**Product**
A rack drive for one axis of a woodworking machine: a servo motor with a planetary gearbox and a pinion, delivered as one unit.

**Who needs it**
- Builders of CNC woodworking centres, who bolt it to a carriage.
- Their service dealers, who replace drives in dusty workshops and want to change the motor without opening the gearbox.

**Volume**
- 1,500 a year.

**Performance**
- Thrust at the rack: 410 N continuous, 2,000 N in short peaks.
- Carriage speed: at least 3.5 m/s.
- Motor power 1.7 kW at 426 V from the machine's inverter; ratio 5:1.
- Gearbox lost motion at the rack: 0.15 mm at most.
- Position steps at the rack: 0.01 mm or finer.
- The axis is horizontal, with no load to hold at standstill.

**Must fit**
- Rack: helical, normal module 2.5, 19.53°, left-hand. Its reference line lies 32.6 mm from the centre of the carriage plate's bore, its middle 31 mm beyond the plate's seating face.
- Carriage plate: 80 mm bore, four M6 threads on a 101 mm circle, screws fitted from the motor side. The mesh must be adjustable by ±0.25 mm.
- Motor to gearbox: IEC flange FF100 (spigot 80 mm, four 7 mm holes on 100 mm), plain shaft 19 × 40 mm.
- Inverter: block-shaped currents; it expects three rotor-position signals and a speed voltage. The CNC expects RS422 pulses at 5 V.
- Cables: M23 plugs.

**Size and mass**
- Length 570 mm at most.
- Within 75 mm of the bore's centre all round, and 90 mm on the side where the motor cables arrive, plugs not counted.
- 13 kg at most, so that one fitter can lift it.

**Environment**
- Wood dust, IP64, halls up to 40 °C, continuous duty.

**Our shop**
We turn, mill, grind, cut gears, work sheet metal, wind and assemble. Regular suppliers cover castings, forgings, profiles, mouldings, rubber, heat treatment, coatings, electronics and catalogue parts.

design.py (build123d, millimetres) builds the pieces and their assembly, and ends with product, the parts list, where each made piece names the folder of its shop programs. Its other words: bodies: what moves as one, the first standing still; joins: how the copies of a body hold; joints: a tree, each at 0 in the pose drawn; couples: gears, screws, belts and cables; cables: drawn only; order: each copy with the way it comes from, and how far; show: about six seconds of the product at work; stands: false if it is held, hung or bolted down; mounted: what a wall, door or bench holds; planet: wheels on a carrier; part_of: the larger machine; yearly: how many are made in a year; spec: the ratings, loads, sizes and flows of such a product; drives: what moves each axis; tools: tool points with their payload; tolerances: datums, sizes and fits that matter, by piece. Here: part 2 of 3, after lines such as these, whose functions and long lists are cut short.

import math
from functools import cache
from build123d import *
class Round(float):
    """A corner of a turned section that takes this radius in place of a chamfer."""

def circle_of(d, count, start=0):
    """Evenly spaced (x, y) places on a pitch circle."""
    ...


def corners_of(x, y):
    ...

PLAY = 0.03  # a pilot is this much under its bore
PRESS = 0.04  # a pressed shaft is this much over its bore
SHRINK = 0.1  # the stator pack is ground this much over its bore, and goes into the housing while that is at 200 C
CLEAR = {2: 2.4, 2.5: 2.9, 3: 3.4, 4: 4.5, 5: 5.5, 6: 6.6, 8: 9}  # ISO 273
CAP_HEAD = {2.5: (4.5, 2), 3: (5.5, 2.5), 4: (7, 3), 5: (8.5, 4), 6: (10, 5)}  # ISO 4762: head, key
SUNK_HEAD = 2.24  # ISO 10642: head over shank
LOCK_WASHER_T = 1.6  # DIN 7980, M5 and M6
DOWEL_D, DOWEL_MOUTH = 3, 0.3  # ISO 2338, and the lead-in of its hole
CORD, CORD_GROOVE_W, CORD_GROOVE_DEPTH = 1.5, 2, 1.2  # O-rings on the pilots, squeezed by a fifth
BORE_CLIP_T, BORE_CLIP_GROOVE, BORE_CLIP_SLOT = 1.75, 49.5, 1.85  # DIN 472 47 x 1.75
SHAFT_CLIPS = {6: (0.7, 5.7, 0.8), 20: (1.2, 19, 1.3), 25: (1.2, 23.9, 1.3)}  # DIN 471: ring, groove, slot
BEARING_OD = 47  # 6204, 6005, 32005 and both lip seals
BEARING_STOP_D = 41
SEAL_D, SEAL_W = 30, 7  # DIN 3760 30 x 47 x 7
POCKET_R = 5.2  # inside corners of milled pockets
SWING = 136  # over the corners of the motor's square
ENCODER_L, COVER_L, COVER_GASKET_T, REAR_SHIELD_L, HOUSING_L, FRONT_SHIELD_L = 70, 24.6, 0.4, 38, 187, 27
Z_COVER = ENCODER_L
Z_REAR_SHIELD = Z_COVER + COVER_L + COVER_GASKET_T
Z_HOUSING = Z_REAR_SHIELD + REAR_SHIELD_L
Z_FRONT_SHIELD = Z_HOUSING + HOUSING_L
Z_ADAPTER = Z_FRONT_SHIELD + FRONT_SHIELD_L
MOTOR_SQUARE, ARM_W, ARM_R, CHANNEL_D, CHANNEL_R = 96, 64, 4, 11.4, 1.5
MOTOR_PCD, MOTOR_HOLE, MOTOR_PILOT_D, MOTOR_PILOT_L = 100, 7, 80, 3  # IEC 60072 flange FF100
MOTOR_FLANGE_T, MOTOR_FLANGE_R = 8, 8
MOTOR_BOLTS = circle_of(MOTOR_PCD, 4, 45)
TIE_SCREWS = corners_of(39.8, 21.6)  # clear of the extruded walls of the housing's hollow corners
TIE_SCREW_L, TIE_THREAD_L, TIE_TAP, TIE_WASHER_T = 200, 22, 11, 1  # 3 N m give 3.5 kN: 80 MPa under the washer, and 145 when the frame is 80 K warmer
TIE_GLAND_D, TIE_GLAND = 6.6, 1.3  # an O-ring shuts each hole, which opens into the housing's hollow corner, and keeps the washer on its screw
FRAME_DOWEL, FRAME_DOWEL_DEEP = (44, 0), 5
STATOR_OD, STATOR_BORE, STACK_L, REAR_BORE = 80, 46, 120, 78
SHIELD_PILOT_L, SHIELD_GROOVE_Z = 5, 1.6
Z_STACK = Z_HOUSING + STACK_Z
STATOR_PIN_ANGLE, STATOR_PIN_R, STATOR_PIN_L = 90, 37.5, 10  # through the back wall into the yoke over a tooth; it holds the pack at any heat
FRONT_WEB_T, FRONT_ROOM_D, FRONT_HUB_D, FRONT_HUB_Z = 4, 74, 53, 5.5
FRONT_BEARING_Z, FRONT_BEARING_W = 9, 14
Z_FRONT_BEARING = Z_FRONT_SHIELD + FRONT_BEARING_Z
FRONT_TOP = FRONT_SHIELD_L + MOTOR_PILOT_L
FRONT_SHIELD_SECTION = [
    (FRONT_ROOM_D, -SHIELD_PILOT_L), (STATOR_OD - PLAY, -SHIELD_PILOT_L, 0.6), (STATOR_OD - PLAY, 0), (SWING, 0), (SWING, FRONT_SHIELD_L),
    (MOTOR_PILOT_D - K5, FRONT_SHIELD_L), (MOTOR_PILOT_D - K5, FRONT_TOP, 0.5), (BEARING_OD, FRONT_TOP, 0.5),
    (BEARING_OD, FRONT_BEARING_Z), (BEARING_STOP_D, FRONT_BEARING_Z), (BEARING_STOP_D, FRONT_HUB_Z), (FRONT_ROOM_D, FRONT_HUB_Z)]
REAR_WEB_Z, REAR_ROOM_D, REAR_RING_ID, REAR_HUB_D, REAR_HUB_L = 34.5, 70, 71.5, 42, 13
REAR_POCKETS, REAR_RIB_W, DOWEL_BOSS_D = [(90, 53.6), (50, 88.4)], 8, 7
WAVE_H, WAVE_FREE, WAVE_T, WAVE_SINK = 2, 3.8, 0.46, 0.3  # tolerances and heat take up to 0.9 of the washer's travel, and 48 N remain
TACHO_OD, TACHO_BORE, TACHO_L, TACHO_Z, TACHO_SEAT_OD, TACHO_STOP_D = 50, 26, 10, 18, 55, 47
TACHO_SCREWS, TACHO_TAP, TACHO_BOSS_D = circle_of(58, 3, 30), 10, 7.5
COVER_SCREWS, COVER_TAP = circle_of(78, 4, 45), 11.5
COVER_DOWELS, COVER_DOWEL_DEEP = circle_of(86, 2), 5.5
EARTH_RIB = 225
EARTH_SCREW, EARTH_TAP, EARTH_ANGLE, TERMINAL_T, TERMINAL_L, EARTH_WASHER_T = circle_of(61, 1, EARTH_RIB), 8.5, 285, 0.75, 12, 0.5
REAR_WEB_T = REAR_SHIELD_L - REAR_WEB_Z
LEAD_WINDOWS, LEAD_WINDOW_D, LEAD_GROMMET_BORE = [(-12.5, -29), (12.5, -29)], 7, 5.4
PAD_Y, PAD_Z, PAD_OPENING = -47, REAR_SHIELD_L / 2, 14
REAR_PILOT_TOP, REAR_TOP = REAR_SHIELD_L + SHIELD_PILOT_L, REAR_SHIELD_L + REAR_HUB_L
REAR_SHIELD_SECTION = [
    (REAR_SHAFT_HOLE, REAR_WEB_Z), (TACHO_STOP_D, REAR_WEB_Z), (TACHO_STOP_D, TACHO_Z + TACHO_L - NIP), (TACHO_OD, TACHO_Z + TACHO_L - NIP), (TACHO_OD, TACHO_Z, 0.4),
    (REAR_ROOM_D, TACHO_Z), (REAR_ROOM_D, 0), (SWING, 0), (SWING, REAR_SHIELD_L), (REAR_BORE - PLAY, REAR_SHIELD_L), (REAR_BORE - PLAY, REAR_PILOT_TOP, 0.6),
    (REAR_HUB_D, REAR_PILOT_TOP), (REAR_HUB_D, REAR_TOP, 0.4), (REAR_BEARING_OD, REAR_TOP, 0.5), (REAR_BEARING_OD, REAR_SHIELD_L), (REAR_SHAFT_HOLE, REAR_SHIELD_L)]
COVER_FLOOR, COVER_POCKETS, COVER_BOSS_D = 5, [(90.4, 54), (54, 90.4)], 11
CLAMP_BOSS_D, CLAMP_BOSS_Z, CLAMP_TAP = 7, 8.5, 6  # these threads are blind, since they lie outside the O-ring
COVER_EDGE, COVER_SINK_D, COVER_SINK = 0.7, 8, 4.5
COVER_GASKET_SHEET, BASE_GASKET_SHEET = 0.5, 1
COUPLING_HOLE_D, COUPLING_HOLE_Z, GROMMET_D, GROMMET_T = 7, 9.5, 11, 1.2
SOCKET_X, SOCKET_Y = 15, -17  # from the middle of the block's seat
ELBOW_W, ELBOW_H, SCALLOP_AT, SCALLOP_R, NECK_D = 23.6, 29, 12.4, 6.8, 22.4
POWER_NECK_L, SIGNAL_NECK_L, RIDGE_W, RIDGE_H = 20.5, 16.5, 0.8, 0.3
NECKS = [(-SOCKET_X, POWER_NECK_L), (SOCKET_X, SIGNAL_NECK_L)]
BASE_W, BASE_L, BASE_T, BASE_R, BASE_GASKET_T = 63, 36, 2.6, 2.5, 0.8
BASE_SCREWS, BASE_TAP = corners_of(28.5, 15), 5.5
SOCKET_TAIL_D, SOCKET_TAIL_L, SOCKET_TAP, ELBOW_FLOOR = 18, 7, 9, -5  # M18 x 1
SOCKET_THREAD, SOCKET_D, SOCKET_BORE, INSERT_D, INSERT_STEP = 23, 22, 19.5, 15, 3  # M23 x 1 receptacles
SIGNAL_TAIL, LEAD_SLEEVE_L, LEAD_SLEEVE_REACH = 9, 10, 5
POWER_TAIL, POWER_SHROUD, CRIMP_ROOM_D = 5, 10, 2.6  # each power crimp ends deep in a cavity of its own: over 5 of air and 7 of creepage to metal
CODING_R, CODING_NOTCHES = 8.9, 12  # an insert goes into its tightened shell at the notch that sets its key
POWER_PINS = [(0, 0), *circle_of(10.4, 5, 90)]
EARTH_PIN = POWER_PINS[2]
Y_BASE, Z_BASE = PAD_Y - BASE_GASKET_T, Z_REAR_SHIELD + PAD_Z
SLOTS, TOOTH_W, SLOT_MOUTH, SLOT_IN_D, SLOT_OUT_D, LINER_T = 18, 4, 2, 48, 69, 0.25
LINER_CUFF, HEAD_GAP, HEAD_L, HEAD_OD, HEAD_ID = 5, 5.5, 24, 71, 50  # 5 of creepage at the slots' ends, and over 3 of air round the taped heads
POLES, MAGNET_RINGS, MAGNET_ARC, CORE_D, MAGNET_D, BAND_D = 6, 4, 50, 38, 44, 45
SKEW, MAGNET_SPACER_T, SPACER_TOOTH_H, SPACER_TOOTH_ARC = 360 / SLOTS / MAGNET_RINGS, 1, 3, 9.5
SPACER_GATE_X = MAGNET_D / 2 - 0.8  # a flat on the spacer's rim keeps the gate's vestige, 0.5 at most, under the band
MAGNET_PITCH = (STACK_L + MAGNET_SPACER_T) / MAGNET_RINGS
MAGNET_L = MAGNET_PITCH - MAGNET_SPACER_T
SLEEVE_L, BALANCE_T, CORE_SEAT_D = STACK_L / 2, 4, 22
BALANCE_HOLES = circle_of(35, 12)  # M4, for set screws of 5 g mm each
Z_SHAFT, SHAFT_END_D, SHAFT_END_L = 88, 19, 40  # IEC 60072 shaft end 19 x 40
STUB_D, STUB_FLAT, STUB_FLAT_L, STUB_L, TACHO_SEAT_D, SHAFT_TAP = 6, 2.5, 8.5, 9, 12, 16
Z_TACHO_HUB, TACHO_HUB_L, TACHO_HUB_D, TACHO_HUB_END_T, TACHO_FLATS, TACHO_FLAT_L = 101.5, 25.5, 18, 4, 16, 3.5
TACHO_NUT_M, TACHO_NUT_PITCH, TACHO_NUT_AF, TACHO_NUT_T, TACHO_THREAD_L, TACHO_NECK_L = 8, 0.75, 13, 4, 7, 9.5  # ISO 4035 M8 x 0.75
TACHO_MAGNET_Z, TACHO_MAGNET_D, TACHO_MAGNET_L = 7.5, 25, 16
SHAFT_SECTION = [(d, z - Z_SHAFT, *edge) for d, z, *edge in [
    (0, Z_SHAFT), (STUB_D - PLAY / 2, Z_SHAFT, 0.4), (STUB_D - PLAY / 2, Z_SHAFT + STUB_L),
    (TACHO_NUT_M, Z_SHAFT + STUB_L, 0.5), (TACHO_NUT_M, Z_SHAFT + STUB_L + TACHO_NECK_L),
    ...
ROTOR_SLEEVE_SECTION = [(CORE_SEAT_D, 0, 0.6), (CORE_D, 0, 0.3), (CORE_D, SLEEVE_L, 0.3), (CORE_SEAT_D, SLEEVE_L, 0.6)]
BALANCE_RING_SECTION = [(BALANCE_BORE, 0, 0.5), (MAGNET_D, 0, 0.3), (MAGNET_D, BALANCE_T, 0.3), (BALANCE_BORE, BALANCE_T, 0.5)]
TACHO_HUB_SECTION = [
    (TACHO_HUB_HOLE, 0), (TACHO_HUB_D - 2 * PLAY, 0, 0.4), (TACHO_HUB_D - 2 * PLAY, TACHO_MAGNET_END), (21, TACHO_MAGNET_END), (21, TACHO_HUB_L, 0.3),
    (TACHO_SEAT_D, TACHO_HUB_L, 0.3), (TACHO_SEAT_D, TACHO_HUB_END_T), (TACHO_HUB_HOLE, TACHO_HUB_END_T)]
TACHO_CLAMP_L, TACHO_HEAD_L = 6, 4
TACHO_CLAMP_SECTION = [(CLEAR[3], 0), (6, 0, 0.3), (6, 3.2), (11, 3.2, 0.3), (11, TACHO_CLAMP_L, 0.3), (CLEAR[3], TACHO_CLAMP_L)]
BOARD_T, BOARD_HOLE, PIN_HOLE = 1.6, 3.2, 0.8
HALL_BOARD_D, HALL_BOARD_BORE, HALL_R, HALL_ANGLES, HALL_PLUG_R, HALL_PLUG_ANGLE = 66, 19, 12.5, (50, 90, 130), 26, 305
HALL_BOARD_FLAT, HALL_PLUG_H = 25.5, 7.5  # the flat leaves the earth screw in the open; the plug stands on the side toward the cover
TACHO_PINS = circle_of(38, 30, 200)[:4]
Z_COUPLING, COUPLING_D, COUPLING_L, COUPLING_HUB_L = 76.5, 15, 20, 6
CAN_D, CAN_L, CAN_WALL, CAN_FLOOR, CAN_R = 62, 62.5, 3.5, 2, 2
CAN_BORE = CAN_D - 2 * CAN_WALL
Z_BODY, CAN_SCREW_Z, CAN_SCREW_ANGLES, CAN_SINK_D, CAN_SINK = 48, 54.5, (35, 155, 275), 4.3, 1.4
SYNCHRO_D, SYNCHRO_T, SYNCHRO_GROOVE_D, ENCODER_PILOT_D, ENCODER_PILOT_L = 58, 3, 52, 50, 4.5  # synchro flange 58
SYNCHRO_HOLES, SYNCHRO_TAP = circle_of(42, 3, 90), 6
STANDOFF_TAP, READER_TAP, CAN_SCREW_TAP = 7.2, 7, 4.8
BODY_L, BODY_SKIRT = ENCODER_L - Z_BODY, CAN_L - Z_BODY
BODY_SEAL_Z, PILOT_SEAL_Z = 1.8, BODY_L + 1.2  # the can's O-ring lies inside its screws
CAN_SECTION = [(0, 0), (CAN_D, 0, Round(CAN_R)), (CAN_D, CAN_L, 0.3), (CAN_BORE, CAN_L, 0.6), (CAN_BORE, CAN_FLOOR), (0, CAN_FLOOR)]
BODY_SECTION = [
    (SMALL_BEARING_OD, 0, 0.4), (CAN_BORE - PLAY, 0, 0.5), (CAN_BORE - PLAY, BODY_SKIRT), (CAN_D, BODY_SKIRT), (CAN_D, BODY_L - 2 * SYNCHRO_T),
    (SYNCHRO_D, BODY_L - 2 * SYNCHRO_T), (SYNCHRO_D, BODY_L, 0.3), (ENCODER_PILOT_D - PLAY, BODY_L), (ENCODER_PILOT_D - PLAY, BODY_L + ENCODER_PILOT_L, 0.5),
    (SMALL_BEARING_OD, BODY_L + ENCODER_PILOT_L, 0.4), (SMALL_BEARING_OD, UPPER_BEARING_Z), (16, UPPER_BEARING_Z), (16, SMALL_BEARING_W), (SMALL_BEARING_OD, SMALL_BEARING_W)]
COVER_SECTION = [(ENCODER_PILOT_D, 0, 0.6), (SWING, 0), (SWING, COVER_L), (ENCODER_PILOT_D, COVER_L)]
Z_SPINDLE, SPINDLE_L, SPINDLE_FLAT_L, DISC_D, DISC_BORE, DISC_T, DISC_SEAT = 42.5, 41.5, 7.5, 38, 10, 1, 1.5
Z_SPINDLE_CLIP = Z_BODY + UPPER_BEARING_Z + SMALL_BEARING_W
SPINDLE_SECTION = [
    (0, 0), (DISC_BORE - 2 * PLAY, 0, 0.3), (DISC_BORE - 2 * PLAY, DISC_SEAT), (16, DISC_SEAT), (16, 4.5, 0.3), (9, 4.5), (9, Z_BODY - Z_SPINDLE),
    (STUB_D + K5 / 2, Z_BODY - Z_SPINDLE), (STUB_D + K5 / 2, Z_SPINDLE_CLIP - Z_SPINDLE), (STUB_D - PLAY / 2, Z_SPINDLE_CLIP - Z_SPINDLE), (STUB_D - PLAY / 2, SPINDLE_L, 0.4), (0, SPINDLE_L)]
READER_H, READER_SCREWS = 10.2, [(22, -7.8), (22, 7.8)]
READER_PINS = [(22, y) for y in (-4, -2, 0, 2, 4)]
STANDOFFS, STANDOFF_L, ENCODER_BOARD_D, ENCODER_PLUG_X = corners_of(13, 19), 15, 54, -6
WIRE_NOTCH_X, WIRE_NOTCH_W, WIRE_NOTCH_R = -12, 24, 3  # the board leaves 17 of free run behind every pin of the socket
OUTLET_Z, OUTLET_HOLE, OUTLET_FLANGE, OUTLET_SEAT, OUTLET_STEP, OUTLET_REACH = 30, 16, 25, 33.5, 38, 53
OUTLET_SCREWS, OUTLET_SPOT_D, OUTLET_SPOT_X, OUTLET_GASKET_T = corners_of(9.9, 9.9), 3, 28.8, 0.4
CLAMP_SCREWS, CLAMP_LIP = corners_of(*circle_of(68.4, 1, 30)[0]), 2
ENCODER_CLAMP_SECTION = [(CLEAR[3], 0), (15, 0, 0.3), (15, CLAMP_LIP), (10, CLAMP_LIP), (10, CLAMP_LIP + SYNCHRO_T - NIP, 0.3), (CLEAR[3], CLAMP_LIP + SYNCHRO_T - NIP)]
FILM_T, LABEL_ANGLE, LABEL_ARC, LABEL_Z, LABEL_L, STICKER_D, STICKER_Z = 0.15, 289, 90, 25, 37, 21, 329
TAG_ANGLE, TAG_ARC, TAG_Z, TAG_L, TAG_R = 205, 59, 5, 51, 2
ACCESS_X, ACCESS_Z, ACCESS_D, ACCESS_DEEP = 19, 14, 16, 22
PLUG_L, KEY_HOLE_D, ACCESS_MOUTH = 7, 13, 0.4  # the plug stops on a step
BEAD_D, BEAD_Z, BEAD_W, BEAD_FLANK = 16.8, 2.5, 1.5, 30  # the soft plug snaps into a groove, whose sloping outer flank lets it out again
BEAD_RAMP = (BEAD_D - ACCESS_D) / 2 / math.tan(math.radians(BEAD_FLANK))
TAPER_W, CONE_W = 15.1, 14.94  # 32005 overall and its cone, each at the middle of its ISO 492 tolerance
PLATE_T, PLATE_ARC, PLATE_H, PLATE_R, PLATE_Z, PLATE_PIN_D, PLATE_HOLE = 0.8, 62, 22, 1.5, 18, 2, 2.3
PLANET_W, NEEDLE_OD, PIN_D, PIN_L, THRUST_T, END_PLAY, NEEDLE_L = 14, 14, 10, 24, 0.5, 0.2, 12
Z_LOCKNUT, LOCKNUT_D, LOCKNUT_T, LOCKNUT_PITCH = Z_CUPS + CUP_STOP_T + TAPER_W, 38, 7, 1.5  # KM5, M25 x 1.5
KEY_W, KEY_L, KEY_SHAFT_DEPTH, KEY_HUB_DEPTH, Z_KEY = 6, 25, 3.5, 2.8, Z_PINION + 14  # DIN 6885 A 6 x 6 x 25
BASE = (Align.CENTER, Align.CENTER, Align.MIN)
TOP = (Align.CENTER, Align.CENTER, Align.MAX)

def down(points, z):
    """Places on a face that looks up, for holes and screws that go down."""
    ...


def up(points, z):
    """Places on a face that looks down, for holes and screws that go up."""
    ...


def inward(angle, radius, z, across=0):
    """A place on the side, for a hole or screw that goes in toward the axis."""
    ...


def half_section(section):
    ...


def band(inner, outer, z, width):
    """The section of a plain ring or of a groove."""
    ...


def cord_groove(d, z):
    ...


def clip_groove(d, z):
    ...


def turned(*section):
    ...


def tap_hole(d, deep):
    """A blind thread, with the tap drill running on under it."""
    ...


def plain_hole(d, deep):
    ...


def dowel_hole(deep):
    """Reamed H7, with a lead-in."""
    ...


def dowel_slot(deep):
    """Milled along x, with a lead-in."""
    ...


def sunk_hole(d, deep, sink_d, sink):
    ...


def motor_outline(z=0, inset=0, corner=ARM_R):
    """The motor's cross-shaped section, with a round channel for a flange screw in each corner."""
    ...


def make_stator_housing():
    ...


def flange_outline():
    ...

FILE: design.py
@cache
def make_front_shield():
    with BuildPart() as shield:
        extrude(motor_outline(-SHIELD_PILOT_L), SHIELD_PILOT_L + FRONT_TOP, dir=(0, 0, 1))
        extrude(Pos(0, 0, FRONT_SHIELD_L) * flange_outline(), MOTOR_FLANGE_T, dir=(0, 0, -1))
        revolve(half_section(FRONT_SHIELD_SECTION), Axis.Z, mode=Mode.INTERSECT)
        revolve(band(FRONT_HUB_D, FRONT_ROOM_D, 0, FRONT_TOP - FRONT_WEB_T), Axis.Z, mode=Mode.SUBTRACT)
        revolve(cord_groove(STATOR_OD, -SHIELD_GROOVE_Z - CORD_GROOVE_W), Axis.Z, mode=Mode.SUBTRACT)
        revolve(band(BEARING_STOP_D, BORE_CLIP_GROOVE, FRONT_BEARING_Z + FRONT_BEARING_W, BORE_CLIP_SLOT), Axis.Z, mode=Mode.SUBTRACT)
        with Locations(down(MOTOR_BOLTS, FRONT_SHIELD_L)):
            add(plain_hole(MOTOR_HOLE, MOTOR_FLANGE_T), mode=Mode.SUBTRACT)
        with Locations(up(TIE_SCREWS, 0)):
            add(tap_hole(5, TIE_TAP), mode=Mode.SUBTRACT)
        with Locations(up([FRAME_DOWEL], 0)):
            add(dowel_slot(FRAME_DOWEL_DEEP), mode=Mode.SUBTRACT)
    return shield.part


def rear_pockets():
    """One in each arm, between the ribs that take the cover's screws."""
    with BuildSketch() as pockets:
        for size in REAR_POCKETS:
            Rectangle(*size)
        for turn in (45, -45):
            Rectangle(SWING, REAR_RIB_W, rotation=turn, mode=Mode.SUBTRACT)
        for places, d in [([(0, 0)], TACHO_SEAT_OD), (TACHO_SCREWS, TACHO_BOSS_D), (COVER_DOWELS, DOWEL_BOSS_D)]:
            with Locations(places):
                Circle(d / 2, mode=Mode.SUBTRACT)
        offset(amount=-POCKET_R)
        offset(amount=POCKET_R)
    return pockets.sketch


@cache
def make_rear_shield():
    with BuildPart() as shield:
        extrude(motor_outline(), REAR_TOP, dir=(0, 0, 1))
        revolve(half_section(REAR_SHIELD_SECTION), Axis.Z, mode=Mode.INTERSECT)
        extrude(rear_pockets(), REAR_WEB_Z, dir=(0, 0, 1), mode=Mode.SUBTRACT)
        revolve(band(REAR_HUB_D, REAR_RING_ID, REAR_SHIELD_L, SHIELD_PILOT_L), Axis.Z, mode=Mode.SUBTRACT)
        revolve(cord_groove(REAR_BORE, REAR_SHIELD_L + SHIELD_GROOVE_Z), Axis.Z, mode=Mode.SUBTRACT)
        split(bisect_by=Plane.XZ.offset(-PAD_Y), keep=Keep.BOTTOM)  # the seat of the connector block
        for places, z, hole in [
            (TIE_SCREWS, REAR_WEB_Z, sunk_hole(CLEAR[5], REAR_WEB_T, TIE_GLAND_D, TIE_GLAND)), (LEAD_WINDOWS, REAR_WEB_Z, plain_hole(LEAD_WINDOW_D, REAR_WEB_T)),
            (COVER_SCREWS, 0, tap_hole(4, COVER_TAP)), (COVER_DOWELS, 0, dowel_hole(COVER_DOWEL_DEEP)),
            (TACHO_SCREWS, TACHO_Z, tap_hole(3, TACHO_TAP)), (EARTH_SCREW, TACHO_Z, tap_hole(4, EARTH_TAP))]:
            with Locations(up(places, z)):
                add(hole, mode=Mode.SUBTRACT)
        with Locations(down([FRAME_DOWEL], REAR_SHIELD_L)):
            add(dowel_slot(FRAME_DOWEL_DEEP), mode=Mode.SUBTRACT)
        with Locations([inward(270, -PAD_Y, PAD_Z, x) for x, _ in NECKS]):
            add(plain_hole(PAD_OPENING, 5), mode=Mode.SUBTRACT)
        with Locations([inward(270, -PAD_Y, PAD_Z + z, x) for x, z in BASE_SCREWS]):
            add(tap_hole(2.5, BASE_TAP), mode=Mode.SUBTRACT)
    return shield.part


def cover_pocket(bosses=()):
    with BuildSketch() as pocket:
        for size in COVER_POCKETS:
            Rectangle(*size)
        for places, d in [(COVER_SCREWS, COVER_BOSS_D), (COVER_DOWELS, DOWEL_BOSS_D), *[([place], CLAMP_BOSS_D) for place in bosses]]:
            with Locations(places):
                Circle(d / 2, mode=Mode.SUBTRACT)
        offset(amount=-POCKET_R)
        offset(amount=POCKET_R)
    return pocket.sketch


@cache
def make_rear_cover():
    with BuildPart() as cover:
        extrude(motor_outline(), COVER_L, dir=(0, 0, 1))
        chamfer(cover.edges().group_by(Axis.Z)[0], COVER_EDGE)
        revolve(half_section(COVER_SECTION), Axis.Z, mode=Mode.INTERSECT)
        extrude(Pos(0, 0, CLAMP_BOSS_Z) * cover_pocket(), COVER_L, dir=(0, 0, 1), mode=Mode.SUBTRACT)
        extrude(Pos(0, 0, COVER_FLOOR) * cover_pocket(CLAMP_SCREWS), CLAMP_BOSS_Z - COVER_FLOOR, dir=(0, 0, 1), mode=Mode.SUBTRACT)
        with Locations(up(COVER_SCREWS, 0)):
            add(sunk_hole(CLEAR[4], COVER_L, COVER_SINK_D, COVER_SINK), mode=Mode.SUBTRACT)
        with Locations(up(CLAMP_SCREWS, 0)):
            add(tap_hole(3, CLAMP_TAP), mode=Mode.SUBTRACT)
        for place, seat in zip(down(COVER_DOWELS, COVER_L), (dowel_hole, dowel_slot)):
            with Locations(place):
                add(seat(COVER_DOWEL_DEEP), mode=Mode.SUBTRACT)
        with Locations(inward(90, MOTOR_SQUARE / 2, COUPLING_HOLE_Z)):
            add(sunk_hole(COUPLING_HOLE_D, 6, GROMMET_D + 0.5, GROMMET_T), mode=Mode.SUBTRACT)  # for the key of the coupling
    return cover.part


def cover_gasket_outline():
    with BuildSketch() as gasket:
        add(motor_outline(0, 0.7, ARM_R - 0.5))
        add(motor_outline(0, 3.9, 1), mode=Mode.SUBTRACT)
        for places, d, hole in [(COVER_SCREWS, COVER_BOSS_D, CLEAR[4]), (COVER_DOWELS, 8.4, CLEAR[3])]:
            with Locations(places):
                Circle(d / 2)
                Circle(hole / 2, mode=Mode.SUBTRACT)
        add(motor_outline(0, 0.7, ARM_R - 0.5), mode=Mode.INTERSECT)
    return gasket.sketch


@cache
def make_cover_gasket():
    with BuildPart() as gasket:
        extrude(cover_gasket_outline(), COVER_GASKET_SHEET, dir=(0, 0, 1))  # as cut; it is squeezed by a fifth
    return gasket.part


def connector_gasket_outline():
    with BuildSketch() as gasket:
        RectangleRounded(BASE_W - 0.4, BASE_L - 0.4, BASE_R)
        with Locations([(x, 0) for x, _ in NECKS]):
            Circle(PAD_OPENING / 2 + 0.5, mode=Mode.SUBTRACT)
        with Locations(BASE_SCREWS):
            Circle(CLEAR[2.5] / 2, mode=Mode.SUBTRACT)
    return gasket.sketch


@cache
def make_connector_gasket():
    with BuildPart() as gasket:
        extrude(connector_gasket_outline(), BASE_GASKET_SHEET, dir=(0, 0, 1))  # as cut; it is squeezed by a fifth
    return gasket.part


def base_outline():
    with BuildSketch(Plane.XZ) as base:
        RectangleRounded(BASE_W, BASE_L, BASE_R)
    return base.sketch


def ridge_outlines():
    with BuildSketch(Plane.XZ) as ridges:
        with Locations([(x, 0) for x, _ in NECKS]):
            Rectangle(RIDGE_W, ELBOW_W)
    return ridges.sketch


def elbow_outlines():
    with BuildSketch(Plane.XZ) as elbows:
        with Locations([(x, 0) for x, _ in NECKS]):
            Rectangle(ELBOW_W, ELBOW_W)
            with Locations(corners_of(SCALLOP_AT, SCALLOP_AT)):
                Circle(SCALLOP_R, mode=Mode.SUBTRACT)
    return elbows.sketch


@cache
def make_connector_block():
    """The seat lies on y = 0 and the elbows stand out toward -y."""
    with BuildPart() as block:
        extrude(base_outline(), BASE_T, dir=(0, -1, 0))
        extrude(elbow_outlines(), ELBOW_H, dir=(0, -1, 0))
        extrude(ridge_outlines(), ELBOW_H + RIDGE_H, dir=(0, -1, 0))
        for x, length in NECKS:
            with Locations((x, SOCKET_Y, length)):
                Cylinder(NECK_D / 2, length, align=TOP)
                add(sunk_hole(SOCKET_TAIL_D - 1, length - ELBOW_FLOOR, SOCKET_TAIL_D, SOCKET_TAP), mode=Mode.SUBTRACT)
            with Locations(inward(90, 0, 0, -x)):
                add(plain_hole(PAD_OPENING, -SOCKET_Y), mode=Mode.SUBTRACT)
        with Locations([inward(90, 0, z, x) for x, z in BASE_SCREWS]):
            add(plain_hole(CLEAR[2.5], BASE_T), mode=Mode.SUBTRACT)
    return block.part


# ---- Stator
def slot_outline(inset=0):
    """One slot between parallel teeth, on +x."""
    half = math.pi / SLOTS
    width = lambda r: r * math.tan(half) - (TOOTH_W / 2 + inset) / math.cos(half)
    near, far = SLOT_IN_D / 2 + 0.6 + inset, SLOT_OUT_D / 2 - inset
    with BuildSketch() as slot:
        Polygon((near, -width(near)), (far, -width(far)), (far, width(far)), (near, width(near)), align=None)
        fillet(slot.vertices().group_by(Axis.X)[-1], 2 - inset)
    return slot.sketch


def lamination_outline():
    with BuildSketch() as sheet:
        Circle((STATOR_OD + SHRINK) / 2)
        Circle(STATOR_BORE / 2, mode=Mode.SUBTRACT)
        with PolarLocations(0, SLOTS):
            add(slot_outline(), mode=Mode.SUBTRACT)
        with PolarLocations(SLOT_IN_D / 2, SLOTS):
            Rectangle(4, SLOT_MOUTH, mode=Mode.SUBTRACT)
    return sheet.sketch


@cache
def make_stator_core():
    with BuildPart() as core:
        extrude(lamination_outline(), STACK_L, dir=(0, 0, 1))
        with Locations(inward(STATOR_PIN_ANGLE, STATOR_PIN_R, STACK_L / 2)):
            Cylinder(DOWEL_D / 2, STATOR_PIN_L, align=BASE, mode=Mode.SUBTRACT)  # drilled through the housing's hole after shrinking
    return core.part

@cache
def make_slot_liners():
    """Eighteen liners, each closed by its wedge."""
    with BuildPart() as liners:
        with BuildSketch(Plane.XY.offset(-LINER_CUFF)):
            with PolarLocations(0, SLOTS):
                add(slot_outline())
                add(slot_outline(LINER_T), mode=Mode.SUBTRACT)
        extrude(amount=STACK_L + 2 * LINER_CUFF)
    return liners.part


@cache
def make_winding():
    heads = [(-HEAD_L, -HEAD_GAP), (STACK_L + HEAD_GAP, STACK_L + HEAD_L)]
    with BuildPart() as winding:
        with BuildSketch(Plane.XY.offset(-HEAD_GAP - 1)):
            with PolarLocations(0, SLOTS):
                add(slot_outline(LINER_T + 0.05))
        extrude(amount=STACK_L + 2 * (HEAD_GAP + 1))
        for (low, high), (r_low, r_high) in zip(heads, [(4, 0.5), (0.5, 4)]):
            revolve(half_section([(HEAD_ID, low, Round(r_low)), (HEAD_OD, low, Round(r_low)), (HEAD_OD, high, Round(r_high)), (HEAD_ID, high, Round(r_high))]), Axis.Z)
        with PolarLocations(0, SLOTS, 180 / SLOTS):
            with Locations((HEAD_OD / 2, 0, STACK_L / 2)):
                Box(1.6, 1.2, 2 * STACK_L, mode=Mode.SUBTRACT)  # between the coils
    return winding.part


@cache
def make_thermistor():
    with BuildPart() as bead:
        Box(3, 8, 2, align=TOP)
        fillet(bead.edges().filter_by(Axis.Z), 1.2)
    return bead.part


# ---- Rotor and tacho
@cache
def make_motor_shaft():
    with BuildPart() as shaft:
        revolve(half_section(SHAFT_SECTION), Axis.Z)
        revolve(clip_groove(20, Z_FRONT_BEARING + FRONT_BEARING_W - Z_SHAFT), Axis.Z, mode=Mode.SUBTRACT)
        with Locations((0, STUB_FLAT, 0)):
            Box(STUB_D, STUB_D, STUB_FLAT_L, align=(Align.CENTER, Align.MIN, Align.MIN), mode=Mode.SUBTRACT)
        with Locations((0, 0, Z_ADAPTER + SHAFT_END_L - Z_SHAFT)):
            add(tap_hole(6, SHAFT_TAP), mode=Mode.SUBTRACT)  # DIN 332 D M6
    return shaft.part


@cache
def make_rotor_sleeve():
    with BuildPart() as sleeve:
        revolve(half_section(ROTOR_SLEEVE_SECTION), Axis.Z)
    return sleeve.part


@cache
def make_balance_ring():
    with BuildPart() as ring:
        revolve(half_section(BALANCE_RING_SECTION), Axis.Z)
        with Locations(down(BALANCE_HOLES, BALANCE_T)):
            add(plain_hole(4, BALANCE_T), mode=Mode.SUBTRACT)
    return ring.part


@cache
def make_magnet():
    with BuildPart() as magnet:
        revolve(band(CORE_D + 0.06, MAGNET_D, 0, MAGNET_L), Axis.Z, MAGNET_ARC)
    return magnet.part


@cache
def make_magnet_spacer():
    """Lies between two rings of magnets; its teeth space each ring evenly, and skew one against the other."""
    bore, outside = CORE_D + 0.1, MAGNET_D - 0.1
    with BuildPart() as tooth:
        revolve(band(bore, outside, 0, SPACER_TOOTH_H).rotate(Axis.Z, -SPACER_TOOTH_ARC / 2), Axis.Z, SPACER_TOOTH_ARC)
        chamfer(tooth.edges().group_by(Axis.Z)[-1].filter_by(GeomType.LINE), 0.8)
    with BuildPart() as spacer:
        revolve(band(bore, outside, 0, MAGNET_SPACER_T), Axis.Z)
        for side in (Pos(0, 0, MAGNET_SPACER_T) * Rot(0, 0, SKEW), Rot(180, 0, 0)):
            with Locations(side):
                with PolarLocations(0, POLES):
                    add(tooth.part)
        split(bisect_by=Plane.YZ.offset(SPACER_GATE_X), keep=Keep.BOTTOM)
    return spacer.part


@cache
def make_rotor_band():
    return turned((MAGNET_D, 0), (BAND_D, 0), (BAND_D, STACK_L), (MAGNET_D, STACK_L))


@cache
def make_tacho_hub():
    with BuildPart() as hub:
        revolve(half_section(TACHO_HUB_SECTION), Axis.Z)
        with PolarLocations(TACHO_FLATS / 2, 2, 90):
            Box(TACHO_HUB_D, TACHO_HUB_D, TACHO_FLAT_L, align=(Align.MIN, Align.CENTER, Align.MIN), mode=Mode.SUBTRACT)
    return hub.part


@cache
def make_tacho_magnet():
    return turned((TACHO_HUB_D, 0, 0.3), (TACHO_MAGNET_D, 0, 0.3), (TACHO_MAGNET_D, TACHO_MAGNET_L, 0.3), (TACHO_HUB_D, TACHO_MAGNET_L, 0.5))


@cache
def make_tacho_core():
    with BuildPart() as core:
        revolve(half_section([(TACHO_BORE, 0), (TACHO_OD - PLAY, 0), (TACHO_OD - PLAY, TACHO_L, 0.5), (TACHO_BORE, TACHO_L)]), Axis.Z)
        with BuildSketch():
            with PolarLocations(17.5, SLOTS):
                SlotOverall(7, 3)
            with PolarLocations(TACHO_BORE / 2, SLOTS):
                Rectangle(3, 1)
        extrude(amount=TACHO_L, mode=Mode.SUBTRACT)
    return core.part


@cache
def make_tacho_winding():
    with BuildPart() as winding:
        with BuildSketch():
            with PolarLocations(17.5, SLOTS):
                SlotOverall(6.6, 2.6)
        extrude(amount=TACHO_L)
        revolve(half_section([(28, -TACHO_HEAD_L, Round(1.5)), (44, -TACHO_HEAD_L, Round(1.5)), (44, 0), (28, 0)]), Axis.Z)
        revolve(half_section([(28, TACHO_L), (44, TACHO_L), (44, TACHO_L + TACHO_HEAD_L, Round(1.5)), (28, TACHO_L + TACHO_HEAD_L, Round(1.5))]), Axis.Z)
        with Locations(down(TACHO_PINS, -1)):
            Cylinder(0.35, TACHO_CLAMP_L + BOARD_T, align=TOP)  # three phases and the star point
    return winding.part


@cache
def make_tacho_clamp():
    with BuildPart() as clamp:
        revolve(half_section(TACHO_CLAMP_SECTION), Axis.Z)
    return clamp.part


def hall_board_outline():
    with BuildSketch() as outline:
        Circle(HALL_BOARD_D / 2)
        Circle(HALL_BOARD_BORE / 2, mode=Mode.SUBTRACT)
        with PolarLocations(HALL_BOARD_FLAT, 1, EARTH_RIB):
            Rectangle(HALL_BOARD_D, HALL_BOARD_D, align=(Align.MIN, Align.CENTER), mode=Mode.SUBTRACT)
    return outline.sketch


@cache
def make_hall_board():
    with BuildPart() as board:
        with BuildSketch():
            add(hall_board_outline())
            with Locations(TACHO_SCREWS):
                Circle(BOARD_HOLE / 2, mode=Mode.SUBTRACT)
            with Locations(TACHO_PINS):
                Circle(PIN_HOLE / 2, mode=Mode.SUBTRACT)
        extrude(amount=BOARD_T)
    return board.part


@cache
def make_coupling():
    """Two hubs with set screws, and a bellows between them."""
    waves = [(COUPLING_D - 0.6 - 3 * (k % 2), COUPLING_HUB_L + 0.5 + k * (COUPLING_L - 2 * COUPLING_HUB_L - 1) / 10) for k in range(11)]
    end = COUPLING_L - COUPLING_HUB_L
    outside = [(STUB_D, 0, 0.3), (COUPLING_D, 0, 0.3), (COUPLING_D, COUPLING_HUB_L), (11, COUPLING_HUB_L), *waves, (11, end), (COUPLING_D, end), (COUPLING_D, COUPLING_L, 0.3), (STUB_D, COUPLING_L, 0.3)]
    with BuildPart() as coupling:
        revolve(half_section(outside + [(STUB_D, end), (10, end), (10, COUPLING_HUB_L), (STUB_D, COUPLING_HUB_L)]), Axis.Z)
        with Locations([inward(90, COUPLING_D / 2, z) for z in (COUPLING_HUB_L / 2, COUPLING_L - COUPLING_HUB_L / 2)]):
            add(plain_hole(3, COUPLING_D / 2), mode=Mode.SUBTRACT)
    return coupling.part


# ---- Encoder
@cache
def make_encoder_can():
    with BuildPart() as can:
        revolve(half_section(CAN_SECTION), Axis.Z)
        with Locations([inward(a, CAN_D / 2, CAN_SCREW_Z) for a in CAN_SCREW_ANGLES]):
            add(sunk_hole(CLEAR[2], 5, CAN_SINK_D, CAN_SINK), mode=Mode.SUBTRACT)
        with Locations(inward(180, CAN_D / 2, OUTLET_Z)):
            add(plain_hole(OUTLET_HOLE, 7), mode=Mode.SUBTRACT)
        with Locations([inward(180, CAN_D / 2, OUTLET_Z + z, y) for y, z in OUTLET_SCREWS]):
            add(sunk_hole(2.5, 7, OUTLET_SPOT_D, CAN_D / 2 - OUTLET_SPOT_X), mode=Mode.SUBTRACT)
    return can.part


@cache
def make_encoder_body():
    with BuildPart() as body:
        revolve(half_section(BODY_SECTION), Axis.Z)
        revolve(band(SYNCHRO_GROOVE_D, CAN_D, BODY_L - 2 * SYNCHRO_T, SYNCHRO_T), Axis.Z, mode=Mode.SUBTRACT)
        revolve(cord_groove(CAN_BORE, BODY_SEAL_Z), Axis.Z, mode=Mode.SUBTRACT)
        revolve(cord_groove(ENCODER_PILOT_D, PILOT_SEAL_Z), Axis.Z, mode=Mode.SUBTRACT)
        with Locations(up(STANDOFFS, 0)):
            add(tap_hole(3, STANDOFF_TAP), mode=Mode.SUBTRACT)
        with Locations(up(READER_SCREWS, 0)):
            add(tap_hole(2.5, READER_TAP), mode=Mode.SUBTRACT)
        with Locations(down(SYNCHRO_HOLES, BODY_L + ENCODER_PILOT_L)):
            add(tap_hole(4, SYNCHRO_TAP), mode=Mode.SUBTRACT)
        with Locations([inward(a, CAN_BORE / 2, CAN_SCREW_Z - Z_BODY) for a in CAN_SCREW_ANGLES]):
            add(tap_hole(2, CAN_SCREW_TAP), mode=Mode.SUBTRACT)
    return body.part


@cache
def make_encoder_shaft():
    with BuildPart() as shaft:
        revolve(half_section(SPINDLE_SECTION), Axis.Z)
        revolve(clip_groove(6, Z_SPINDLE_CLIP - Z_SPINDLE), Axis.Z, mode=Mode.SUBTRACT)
        with Locations((0, STUB_FLAT, SPINDLE_L)):
            Box(STUB_D, STUB_D, SPINDLE_FLAT_L, align=(Align.CENTER, Align.MIN, Align.MAX), mode=Mode.SUBTRACT)
    return shaft.part


@cache
def make_encoder_clamp():
    with BuildPart() as clamp:
        revolve(half_section(ENCODER_CLAMP_SECTION), Axis.Z)
    return clamp.part


@cache
def make_code_disc():
    return turned((DISC_BORE, 0), (DISC_D, 0), (DISC_D, DISC_T), (DISC_BORE, DISC_T, 0.5))


@cache
def make_read_head():
    """A fork with lamp and detectors; it hangs under z = 0."""
    disc = Z_SPINDLE + DISC_SEAT - DISC_T / 2 - Z_BODY
    with BuildPart() as head:
        with Locations((13, 0, 0)):
            Box(11.7, 20.8, READER_H, align=(Align.MIN, Align.CENTER, Align.MAX))
        with Locations((0, 0, disc)):
            Box(DISC_D + 1.2, DISC_D, DISC_T + 0.8, mode=Mode.SUBTRACT)
        with Locations(down(READER_SCREWS, 0)):
            add(plain_hole(2.7, READER_H), mode=Mode.SUBTRACT)
        with Locations(down(READER_PINS, -READER_H)):
            Cylinder(0.35, STANDOFF_L + BOARD_T + 1 - READER_H, align=TOP)
    return head.part


def encoder_board_outline():
    with BuildSketch() as outline:
        Circle(ENCODER_BOARD_D / 2)
        with Locations((WIRE_NOTCH_X, 0)):
            RectangleRounded(ENCODER_BOARD_D, WIRE_NOTCH_W, WIRE_NOTCH_R, align=(Align.MAX, Align.CENTER), mode=Mode.SUBTRACT)
    return outline.sketch


@cache
def make_encoder_board():
    with BuildPart() as board:
        with BuildSketch():
            add(encoder_board_outline())
            with Locations(STANDOFFS):
                Circle(BOARD_HOLE / 2, mode=Mode.SUBTRACT)
            with Locations(READER_PINS):
                Circle(PIN_HOLE / 2, mode=Mode.SUBTRACT)
        extrude(amount=BOARD_T)
    return board.part


@cache
def make_encoder_label():
    with BuildPart() as label:
        revolve(band(CAN_D, CAN_D + 2 * FILM_T, 0, LABEL_L), Axis.Z, LABEL_ARC)
    return label.part


@cache
def make_encoder_tag():
    with BuildPart() as tag:
        revolve(band(CAN_D, CAN_D + 2 * FILM_T, 0, TAG_L), Axis.Z, TAG_ARC)
        fillet(tag.edges().filter_by(GeomType.LINE).filter_by(lambda e: e.length < 2 * FILM_T), TAG_R)
    return tag.part


@cache
def make_warning_sticker():
    with BuildPart() as sticker:
        Cylinder(STICKER_D / 2, FILM_T, align=BASE)
    return sticker.part


# ---- Sockets: the seat lies on z = 0 and the plug comes from +z
def crests(start, count):
    """The coupling thread, drawn as rings"""
    return [p for k in range(count) for p in ((SOCKET_THREAD - 1, start + k), (SOCKET_THREAD, start + k + 0.4), (SOCKET_THREAD, start + k + 0.6))] + [(SOCKET_THREAD - 1, start + count)]


def bead(d, step):
    """The collar that locks an insert in its shell, and a pin in its insert."""
    return [(d, step - 2.5), (d + 0.8, step - 2.5), (d + 0.8, step - 1), (d, step - 1)]


def socket_shell(outside):
    top = outside[-1][1]
    with BuildPart() as shell:
        revolve(half_section([(INSERT_D, -SOCKET_TAIL_L), (SOCKET_TAIL_D, -SOCKET_TAIL_L, 0.5), (SOCKET_TAIL_D, 0), (20, 0), (20, 0.8), (SOCKET_D, 0.8), *outside,
                              (SOCKET_BORE, top, 0.4), (SOCKET_BORE, INSERT_STEP), (INSERT_D, INSERT_STEP), *bead(INSERT_D, INSERT_STEP)[::-1]]), Axis.Z)
        with Locations(down(circle_of(2 * CODING_R, CODING_NOTCHES), INSERT_STEP)):
            Cylinder(0.65, 1, align=TOP, mode=Mode.SUBTRACT)
    return shell.part


def make_power_shell():
    return socket_shell([*crests(5, 7), (SOCKET_D, 17.5, 0.4)])


def make_signal_shell():
    return socket_shell([(SOCKET_D, 5), (20.6, 5), (20.6, 5.8), (SOCKET_D, 5.8), *crests(8.5, 10), (SOCKET_D, 19.5, 0.4)])


@cache
def make_encoder_shell():
    """Its square flange is hollowed to the can; z = 0 is the can's axis."""
    with BuildPart() as shell:
        with BuildSketch(Plane.XY.offset(OUTLET_SEAT)):
            RectangleRounded(OUTLET_FLANGE, OUTLET_FLANGE, 2.5)
        extrude(amount=-8)
        Cylinder(CAN_D / 2 + OUTLET_GASKET_T, 2 * OUTLET_FLANGE, rotation=(0, 90, 0), mode=Mode.SUBTRACT)
        revolve(half_section([(0, OUTLET_SEAT), (21, OUTLET_SEAT), (21, 39), *crests(39, 3), (SOCKET_THREAD, 42.5), (SOCKET_THREAD, OUTLET_REACH, 1), (0, OUTLET_REACH)]), Axis.Z)
        with Locations((0, 0, OUTLET_REACH)):
            add(sunk_hole(INSERT_D, OUTLET_REACH, SOCKET_BORE, OUTLET_REACH - OUTLET_STEP), mode=Mode.SUBTRACT)
        revolve(half_section(bead(INSERT_D, OUTLET_STEP)), Axis.Z, mode=Mode.SUBTRACT)
        with Locations(down(OUTLET_SCREWS, OUTLET_SEAT)):
            add(plain_hole(CLEAR[2.5], 8), mode=Mode.SUBTRACT)
    return shell.part


@cache
def make_outlet_gasket():
    """It comes with the socket, and is squeezed by a fifth."""
    with BuildPart() as gasket:
        with BuildSketch():
            RectangleRounded(OUTLET_FLANGE - 0.4, OUTLET_FLANGE - 0.4, 2.3)
            Circle(OUTLET_HOLE / 2, mode=Mode.SUBTRACT)
            with Locations(OUTLET_SCREWS):
                Circle(CLEAR[2.5] / 2, mode=Mode.SUBTRACT)
        extrude(amount=OUTLET_SEAT)
        Cylinder(CAN_D / 2 + OUTLET_GASKET_T + 0.05, 2 * OUTLET_FLANGE, rotation=(0, 90, 0), mode=Mode.INTERSECT)
        Cylinder(CAN_D / 2 - 0.05, 2 * OUTLET_FLANGE, rotation=(0, 90, 0), mode=Mode.SUBTRACT)
    return gasket.part


def socket_insert(pins, pin_d, low, step, high, coded=True):
    with BuildPart() as insert:
        revolve(half_section([(0, low), (INSERT_D, low), *bead(INSERT_D, step), (INSERT_D, step), (SOCKET_BORE, step), (SOCKET_BORE, high),
                              (SOCKET_BORE - 2, high), (SOCKET_BORE - 2, step + 3), (0, step + 3)]), Axis.Z)
        with Locations((0, SOCKET_BORE / 2 - 1, step + 3)):
            Box(2, 1.6, high - step - 3, align=BASE)  # the key
        if coded:
            with Locations((0, CODING_R, step)):
                Cylinder(0.6, 0.9, align=TOP)
        add(socket_pins(pins, pin_d, low - 1, step, high).solids(), mode=Mode.SUBTRACT)
    return insert.part


def socket_pins(pins, pin_d, low, step, high):
    with BuildPart() as contacts:
        with Locations(pins):
            add(turned((0, low), (pin_d, low), *bead(pin_d, step), (pin_d, high, pin_d / 4), (0, high)))
    return contacts.part


def earth_spring():
    """Bonds the earth pin to the shell, and by the shell's thread to the block and the signal socket."""
    with BuildPart() as spring:
        with Locations(Location((*EARTH_PIN, 1 - POWER_TAIL), math.degrees(math.atan2(EARTH_PIN[1], EARTH_PIN[0])))):
            Box(INSERT_D / 2, 1.6, 2, align=(Align.MIN, Align.CENTER, Align.MIN))
        Cylinder(INSERT_D / 2, 2 * SOCKET_TAIL_L, mode=Mode.INTERSECT)
    return spring.part


def make_power_insert():
    with BuildPart() as insert:
        add(socket_insert(POWER_PINS, 2, -POWER_SHROUD, INSERT_STEP, 16.5))
        with Locations(down(POWER_PINS, -POWER_TAIL)):
            Cylinder(CRIMP_ROOM_D / 2, POWER_SHROUD, align=TOP, mode=Mode.SUBTRACT)
        add(earth_spring(), mode=Mode.SUBTRACT)
    return insert.part


def make_power_pins():
    with BuildPart() as contacts:
        add(socket_pins(POWER_PINS, 2, -POWER_TAIL, INSERT_STEP, 16).solids())
        add(earth_spring())
    return contacts.part


# ---- Standard parts
@cache
def keyed(head, key, top, deep):
    with BuildPart() as screw:
        add(turned(*head))
        with BuildSketch(Plane.XY.offset(top)):
            RegularPolygon(key / 2, 6, major_radius=False)
        extrude(amount=-deep, mode=Mode.SUBTRACT)
    return screw.part


def cap_screw(d, length):
    head, key = CAP_HEAD[d]
    return keyed(((0, -length), (d, -length, 0.1 * d), (d, 0), (head, 0), (head, d, 0.09 * d), (0, d)), key, d, 0.55 * d)


def sunk_screw(d, length):
    return keyed(((0, -length), (d, -length, 0.1 * d), (d, -d * (SUNK_HEAD - 1) / 2), (d * SUNK_HEAD, 0), (0, 0)), 0.625 * d, 0, 0.44 * d)


def set_screw(d, length):
    return keyed(((0, -length), (d, -length, 0.12 * d), (d, 0), (0, 0)), d / 2, 0, 0.4 * length)


@cache
def pan_screw(d, length):
    high = 0.8 * d + 0.05 * (d > 2)
    with BuildPart() as screw:
        revolve(half_section([(0, -length), (d, -length, 0.12 * d), (d, 0), (2 * d, 0), (2 * d, high, Round(0.45 * d)), (0, high)]), Axis.Z)
        with BuildSketch(Plane.XY.offset(high)):
            Rectangle(d, 0.2 * d)
            Rectangle(0.2 * d, d)
        extrude(amount=-0.5 * d, mode=Mode.SUBTRACT)
    return screw.part


@cache
def lock_washer(bore, outer):
    with BuildPart() as washer:
        revolve(band(bore, outer, 0, LOCK_WASHER_T), Axis.Z)
        with Locations(Location((outer / 2, 0, LOCK_WASHER_T / 2), (30, 0, 0))):
            Box(outer / 2, 0.3, 4 * LOCK_WASHER_T, mode=Mode.SUBTRACT)
    return washer.part


def dowel(d, length):
    return turned((0, 0), (d, 0, 0.1 * d), (d, length, 0.1 * d), (0, length))


@cache
def o_ring(bore, cord=CORD):
    with BuildPart() as ring:
        Torus((bore + cord) / 2, cord / 2)
    return ring.part


@cache
def inner_ring(bore, outer, width):
    land = bore + 0.32 * (outer - bore)
    with BuildPart() as ring:
        revolve(half_section([(bore, 0, 0.4), (land, 0), (land, width), (bore, width, 0.4)]), Axis.Z)
        with Locations((0, 0, width / 2)):
            Torus((bore + outer) / 4, 0.14 * (outer - bore) + 0.03, mode=Mode.SUBTRACT)
    return ring.part


@cache
def outer_ring(bore, outer, width):
    """With both seals, and its balls as one ring in the raceway"""
    gap, rim = bore + 0.34 * (outer - bore), outer - 0.24 * (outer - bore)
    shield = [(gap, 0.3), (rim, 0.3), (rim, 0)]
    with BuildPart() as ring:
        revolve(half_section([*shield, (outer, 0, 0.4), (outer, width, 0.4), *[(d, width - z) for d, z in reversed(shield)]]), Axis.Z)
        with Locations((0, 0, width / 2)):
            Torus((bore + outer) / 4, 0.14 * (outer - bore))
    return ring.part


@cache
def open_outer_ring(bore, outer, width, balls):
    """Without seals, so that grease passes between its balls."""
    pitch_r, ball_r = (bore + outer) / 4, 0.14 * (outer - bore)
    rim = outer - 0.32 * (outer - bore)
    with BuildPart() as ring:
        revolve(half_section([(rim, 0), (outer, 0, 0.4), (outer, width, 0.4), (rim, width)]), Axis.Z)
        revolve(band(2 * pitch_r - 2, 2 * pitch_r + 2, width / 2 - 0.5, 1), Axis.Z)  # the cage
        with Locations(down(circle_of(2 * pitch_r, balls), width / 2)):
            Sphere(ball_r)
    return ring.part


def make_taper_cup():
    """32005; its back lies on z = 0."""
    return turned((37.45, 0), (BEARING_OD, 0, Round(0.6)), (BEARING_OD, 11.5), (44.05, 11.5))


@cache
def make_taper_cone():
    rollers, lean, apex, reach, long, taper = 19, 14, -65.17, 74.43, 10.2, math.tan(math.radians(2))
    with BuildPart() as cone:
        revolve(half_section([(25, TAPER_W - CONE_W), (29.9, TAPER_W - CONE_W), (29.9, 1.95), (28.6, 1.95), (32.95, 12.15), (36.6, 12.15), (36.6, TAPER_W), (25, TAPER_W, Round(0.6))]), Axis.Z)
        revolve(half_section([(33.8, 0.9), (35, 0.9), (41.1, 13.2), (39.9, 13.2)]), Axis.Z)  # the cage
        with Locations([Rot(0, 0, 360 * k / rollers) * Pos(0, 0, apex) * Rot(0, lean, 0) * Pos(0, 0, reach) for k in range(rollers)]):
            Cone((reach - long / 2) * taper, (reach + long / 2) * taper, long)
    return cone.part


def make_needle_cup():
    """HK1012; a drawn cup is oversize until it is pressed in."""
    return turned((10.6, 0), (NEEDLE_OD + PRESS, 0, Round(0.4)), (NEEDLE_OD + PRESS, NEEDLE_L, Round(0.4)), (10.6, NEEDLE_L), (10.6, NEEDLE_L - 0.5), (13, NEEDLE_L - 0.5), (13, 0.5), (10.6, 0.5))


@cache
def make_needles():
    with BuildPart() as needles:
        revolve(band(10.9, 12.25, 0.6, NEEDLE_L - 1.2), Axis.Z)
        with Locations(down(circle_of(11.5, 18), NEEDLE_L / 2)):
            Cylinder(0.74, NEEDLE_L - 2.2)
    return needles.part


@cache
def make_lip_seal():
    """The air side lies on z = 0."""
    room = (BEARING_OD + PRESS - SEAL_D) / 2
    ring = [(0.93, 0), (1, 0.1), (1, 0.9), (0.93, 1), (0.76, 1), (0.72, 0.95), (0.72, 0.28)]
    lip = [(0.3, 0.28), (0.25, 0.42), (0.3, 0.56), (0.3, 0.76), (0.36, 0.8), (0.36, 0.88), (0.3, 0.95), (0.23, 0.95), (0, 0.72), (0.205, 0.28), (0.22, 0)]
    return turned(*[(SEAL_D + 2 * a * room, b * SEAL_W) for a, b in ring], *[(SEAL_D + 2 * a * SEAL_W, b * SEAL_W) for a, b in lip])


@cache
def make_bore_circlip():
    outer, lug, width, gap = BORE_CLIP_GROOVE / 2, 6.4, 4.4, 7.3
    eyes = [(side * (gap / 2 + 2.5), 4.8 - outer) for side in (-1, 1)]
    with BuildPart() as ring:
        with BuildSketch():
            Circle(outer)
            with Locations((0, -0.2 * width)):
                Circle(outer - 0.8 * width, mode=Mode.SUBTRACT)
            with Locations(eyes):
                Circle(lug / 2.4)
                Circle(1.25, mode=Mode.SUBTRACT)
            Rectangle(gap, 2 * outer, align=(Align.CENTER, Align.MAX), mode=Mode.SUBTRACT)
        extrude(amount=BORE_CLIP_T)
    return ring.part


@cache
def shaft_circlip(d, width, lug):
    thick, inner = SHAFT_CLIPS[d][0], SHAFT_CLIPS[d][1] / 2
    with BuildPart() as ring:
        with BuildSketch():
            with Locations((0, 0.2 * width)):
                Circle(inner + 0.8 * width)
            with Locations((0, -0.6 * inner)):
                Rectangle(2.6 * lug, inner + lug, align=(Align.CENTER, Align.MAX))
            Circle(inner + lug, mode=Mode.INTERSECT)
            Circle(inner, mode=Mode.SUBTRACT)
            Rectangle(0.17 * d, inner + 2 * lug, align=(Align.CENTER, Align.MAX), mode=Mode.SUBTRACT)
            with Locations([(side * 0.85 * lug, -math.sqrt((inner + lug / 2) ** 2 - (0.85 * lug) ** 2)) for side in (-1, 1)]):
                Circle(0.22 * lug, mode=Mode.SUBTRACT)
        extrude(amount=thick)
    return ring.part


@cache
def make_wave_washer():
    """At its working height, and drawn a little into the shield and the bearing that it presses on."""
    wave, turns = (WAVE_H - WAVE_T) / 2 + WAVE_SINK, [math.radians(10 * k) for k in range(36)]
    rim = lambda r: Edge.make_spline([(r * math.cos(a), r * math.sin(a), wave + wave * math.cos(3 * a)) for a in turns], periodic=True)
    with BuildPart() as washer:
        extrude(Face.make_surface_from_curves(rim(14), rim(17.3)), amount=WAVE_T, dir=(0, 0, 1))
    return washer.part


@cache
def make_locknut():
    with BuildPart() as nut:
        revolve(half_section([(25, 0), (32, 0), (LOCKNUT_D, 1.7), (LOCKNUT_D, LOCKNUT_T, 0.4), (25, LOCKNUT_T)]), Axis.Z)
        with PolarLocations(LOCKNUT_D / 2, 4):
            Box(4, 5, LOCKNUT_T, align=BASE, mode=Mode.SUBTRACT)
    return nut.part


@cache
def make_tacho_nut():
    corners = TACHO_NUT_AF / math.cos(math.radians(30))
    with BuildPart() as nut:
        with BuildSketch():
            RegularPolygon(corners / 2, 6)
        extrude(amount=TACHO_NUT_T)
        revolve(half_section([(TACHO_NUT_M, 0), (corners + 0.2, 0, 1), (corners + 0.2, TACHO_NUT_T, 1), (TACHO_NUT_M, TACHO_NUT_T)]), Axis.Z, mode=Mode.INTERSECT)
    return nut.part


@cache
def make_key():
    with BuildPart() as key:
        with BuildSketch():
            SlotOverall(KEY_L, KEY_W)
        extrude(amount=KEY_W)
        chamfer(key.edges().group_by(Axis.Z)[0] + key.edges().group_by(Axis.Z)[-1], 0.3)
    return key.part


def make_thrust_washer():
    return turned((PIN_D + 0.06, 0), (16, 0), (16, THRUST_T), (PIN_D + 0.06, THRUST_T))


def make_tie_washer():
    return turned((5.3, 0), (10, 0), (10, TIE_WASHER_T), (5.3, TIE_WASHER_T))


def make_earth_washer():
    """Pressed flat and without its teeth"""
    return turned((4.3, 0), (8, 0), (8, EARTH_WASHER_T), (4.3, EARTH_WASHER_T))


def make_grooved_pin():
    return turned((0, -3), (PLATE_PIN_D, -3, 0.3), (PLATE_PIN_D, 0), (3.5, 0), (3.5, 1.2, Round(1.1)), (0, 1.2))


def make_access_plug():
    """A soft cup whose rim lies flush; it is pulled out by its peg."""
    wall, barb = ACCESS_D - 0.1, BEAD_D - 0.1
    return turned((0, -PLUG_L), (wall, -PLUG_L, 0.6), (wall, -BEAD_Z - BEAD_W), (barb, -BEAD_Z - 0.1), (barb, -BEAD_Z), (wall, BEAD_RAMP - BEAD_Z), (wall, 0, 0.3),
                  (ACCESS_D - 2, 0), (ACCESS_D - 2.4, -5.8), (6, -5.8), (5, -2), (0, -2))


def make_lead_sleeve():
    """Lines the way through block and shield; its collar is caught between the two."""
    outside, bore, collar, reach = PAD_OPENING - 0.2, PAD_OPENING - 1.2, PAD_OPENING + 0.8, LEAD_SLEEVE_REACH
    return turned((bore, -reach, 0.15), (outside, -reach, 0.15), (outside, 0.2 - BASE_GASKET_T), (collar, 0.2 - BASE_GASKET_T), (collar, 0), (outside, 0),
                  (outside, LEAD_SLEEVE_L, 0.15), (bore, LEAD_SLEEVE_L, 0.15))


def make_lead_grommet():
    """Keeps the leads off the edges of their window."""
    neck, lip, top = LEAD_WINDOW_D, LEAD_WINDOW_D + 1, REAR_WEB_T
    return turned((LEAD_GROMMET_BORE, -1, Round(0.5)), (lip, -1, 0.6), (lip, 0), (neck, 0), (neck, top), (lip, top), (lip, top + 1, 0.6), (LEAD_GROMMET_BORE, top + 1, Round(0.5)))


def make_blind_grommet():
    return turned((0, -5), (COUPLING_HOLE_D + 1, -5, 0.8), (COUPLING_HOLE_D + 1, 0), (GROMMET_D, 0), (GROMMET_D, GROMMET_T, Round(0.8)), (0, GROMMET_T))


@cache
def make_standoff():
    with BuildPart() as standoff:
        with BuildSketch():
            RegularPolygon(2.75, 6, major_radius=False)
        extrude(amount=STANDOFF_L)
        Cylinder(1.5, 6, align=TOP)
        with Locations((0, 0, STANDOFF_L)):
            add(plain_hole(3, 7), mode=Mode.SUBTRACT)
    return standoff.part

@cache
def make_earth_terminal():
    with BuildPart() as terminal:
        with BuildSketch():
            Circle(4)
            Rectangle(7, 2.8, align=(Align.MIN, Align.CENTER))
            Circle(2.15, mode=Mode.SUBTRACT)
        extrude(amount=TERMINAL_T)
        with BuildSketch(Plane.YZ.offset(TERMINAL_L / 2)):
            with Locations((0, 1.65)):
                Circle(1.65)
                Circle(1.05, mode=Mode.SUBTRACT)
        extrude(amount=TERMINAL_L / 2)
    return terminal.part


# ---- Places of the copies
def at(z, turn=0):
    return Pos(0, 0, z) * Rot(0, 0, turn)


def over(z):
    return Pos(0, 0, z) * Rot(180, 0, 0)


POWER_SEAT, SIGNAL_SEAT = (Pos(x, Y_BASE + SOCKET_Y, Z_BASE + length) for x, length in NECKS)
OUTLET = inward(180, 0, OUTLET_Z)
EARTH_STUD = Pos(*EARTH_SCREW[0], Z_REAR_SHIELD + TACHO_Z) * Rot(0, 0, EARTH_ANGLE) * Rot(180, 0, 0)
COUPLING_SCREW_ZS = (COUPLING_HUB_L / 2, COUPLING_L - COUPLING_HUB_L / 2)
MAGNET_PLACES = [at(Z_STACK + k * MAGNET_PITCH, 360 * pole / POLES + k * SKEW) for k in range(MAGNET_RINGS) for pole in range(POLES)]
SPACER_PLACES = [at(Z_STACK + k * MAGNET_PITCH + MAGNET_L, (MAGNET_ARC + 360 / POLES) / 2 + k * SKEW) for k in range(MAGNET_RINGS - 1)]
Z_REAR_WEB = Z_REAR_SHIELD + REAR_WEB_Z
THERMISTOR_ANGLE, THERMISTOR_R = 295, 30.5
Z_MOTOR_BOLT = Z_ADAPTER - MOTOR_FLANGE_T

if __name__ == "__main__":
    assembly = Compound(children=[
        at(Z_HOUSING) * make_stator_housing(),  # Stator housing-1
        at(Z_STACK) * make_stator_core(),  # Stator core-1
        inward(STATOR_PIN_ANGLE, STATOR_PIN_R, Z_STACK + STACK_L / 2) * dowel(DOWEL_D, STATOR_PIN_L),  # Stator pin-1
        at(Z_STACK) * make_slot_liners(),  # Slot liners-1
        at(Z_STACK) * make_winding(),  # Winding-1
        at(Z_STACK - HEAD_L, THERMISTOR_ANGLE) * Pos(THERMISTOR_R, 0, 0) * make_thermistor(),  # Thermistor-1
        at(Z_FRONT_SHIELD) * make_front_shield(),  # Front shield-1
        at(Z_REAR_SHIELD) * make_rear_shield(),  # Rear shield-1
        at(Z_COVER) * make_rear_cover(),  # Rear cover-1
        at(Z_COVER + COVER_L - 0.05) * make_cover_gasket(),  # Cover gasket-1
        at(Z_FRONT_SHIELD - SHIELD_GROOVE_Z - CORD_GROOVE_W / 2) * o_ring(77),  # Front O-ring-1
        at(Z_HOUSING + SHIELD_GROOVE_Z + CORD_GROOVE_W / 2) * o_ring(75),  # Rear O-ring-1
        *[Pos(*FRAME_DOWEL, z - 4) * dowel(DOWEL_D, 8) for z in (Z_HOUSING, Z_FRONT_SHIELD)],  # Dowel
        *[place * dowel(DOWEL_D, 10) for place in down(COVER_DOWELS, Z_REAR_SHIELD - 5)],  # Cover dowel
        *[place * o_ring(5, 1) for place in up(TIE_SCREWS, Z_REAR_WEB + TIE_GLAND / 2)],  # Sealing ring
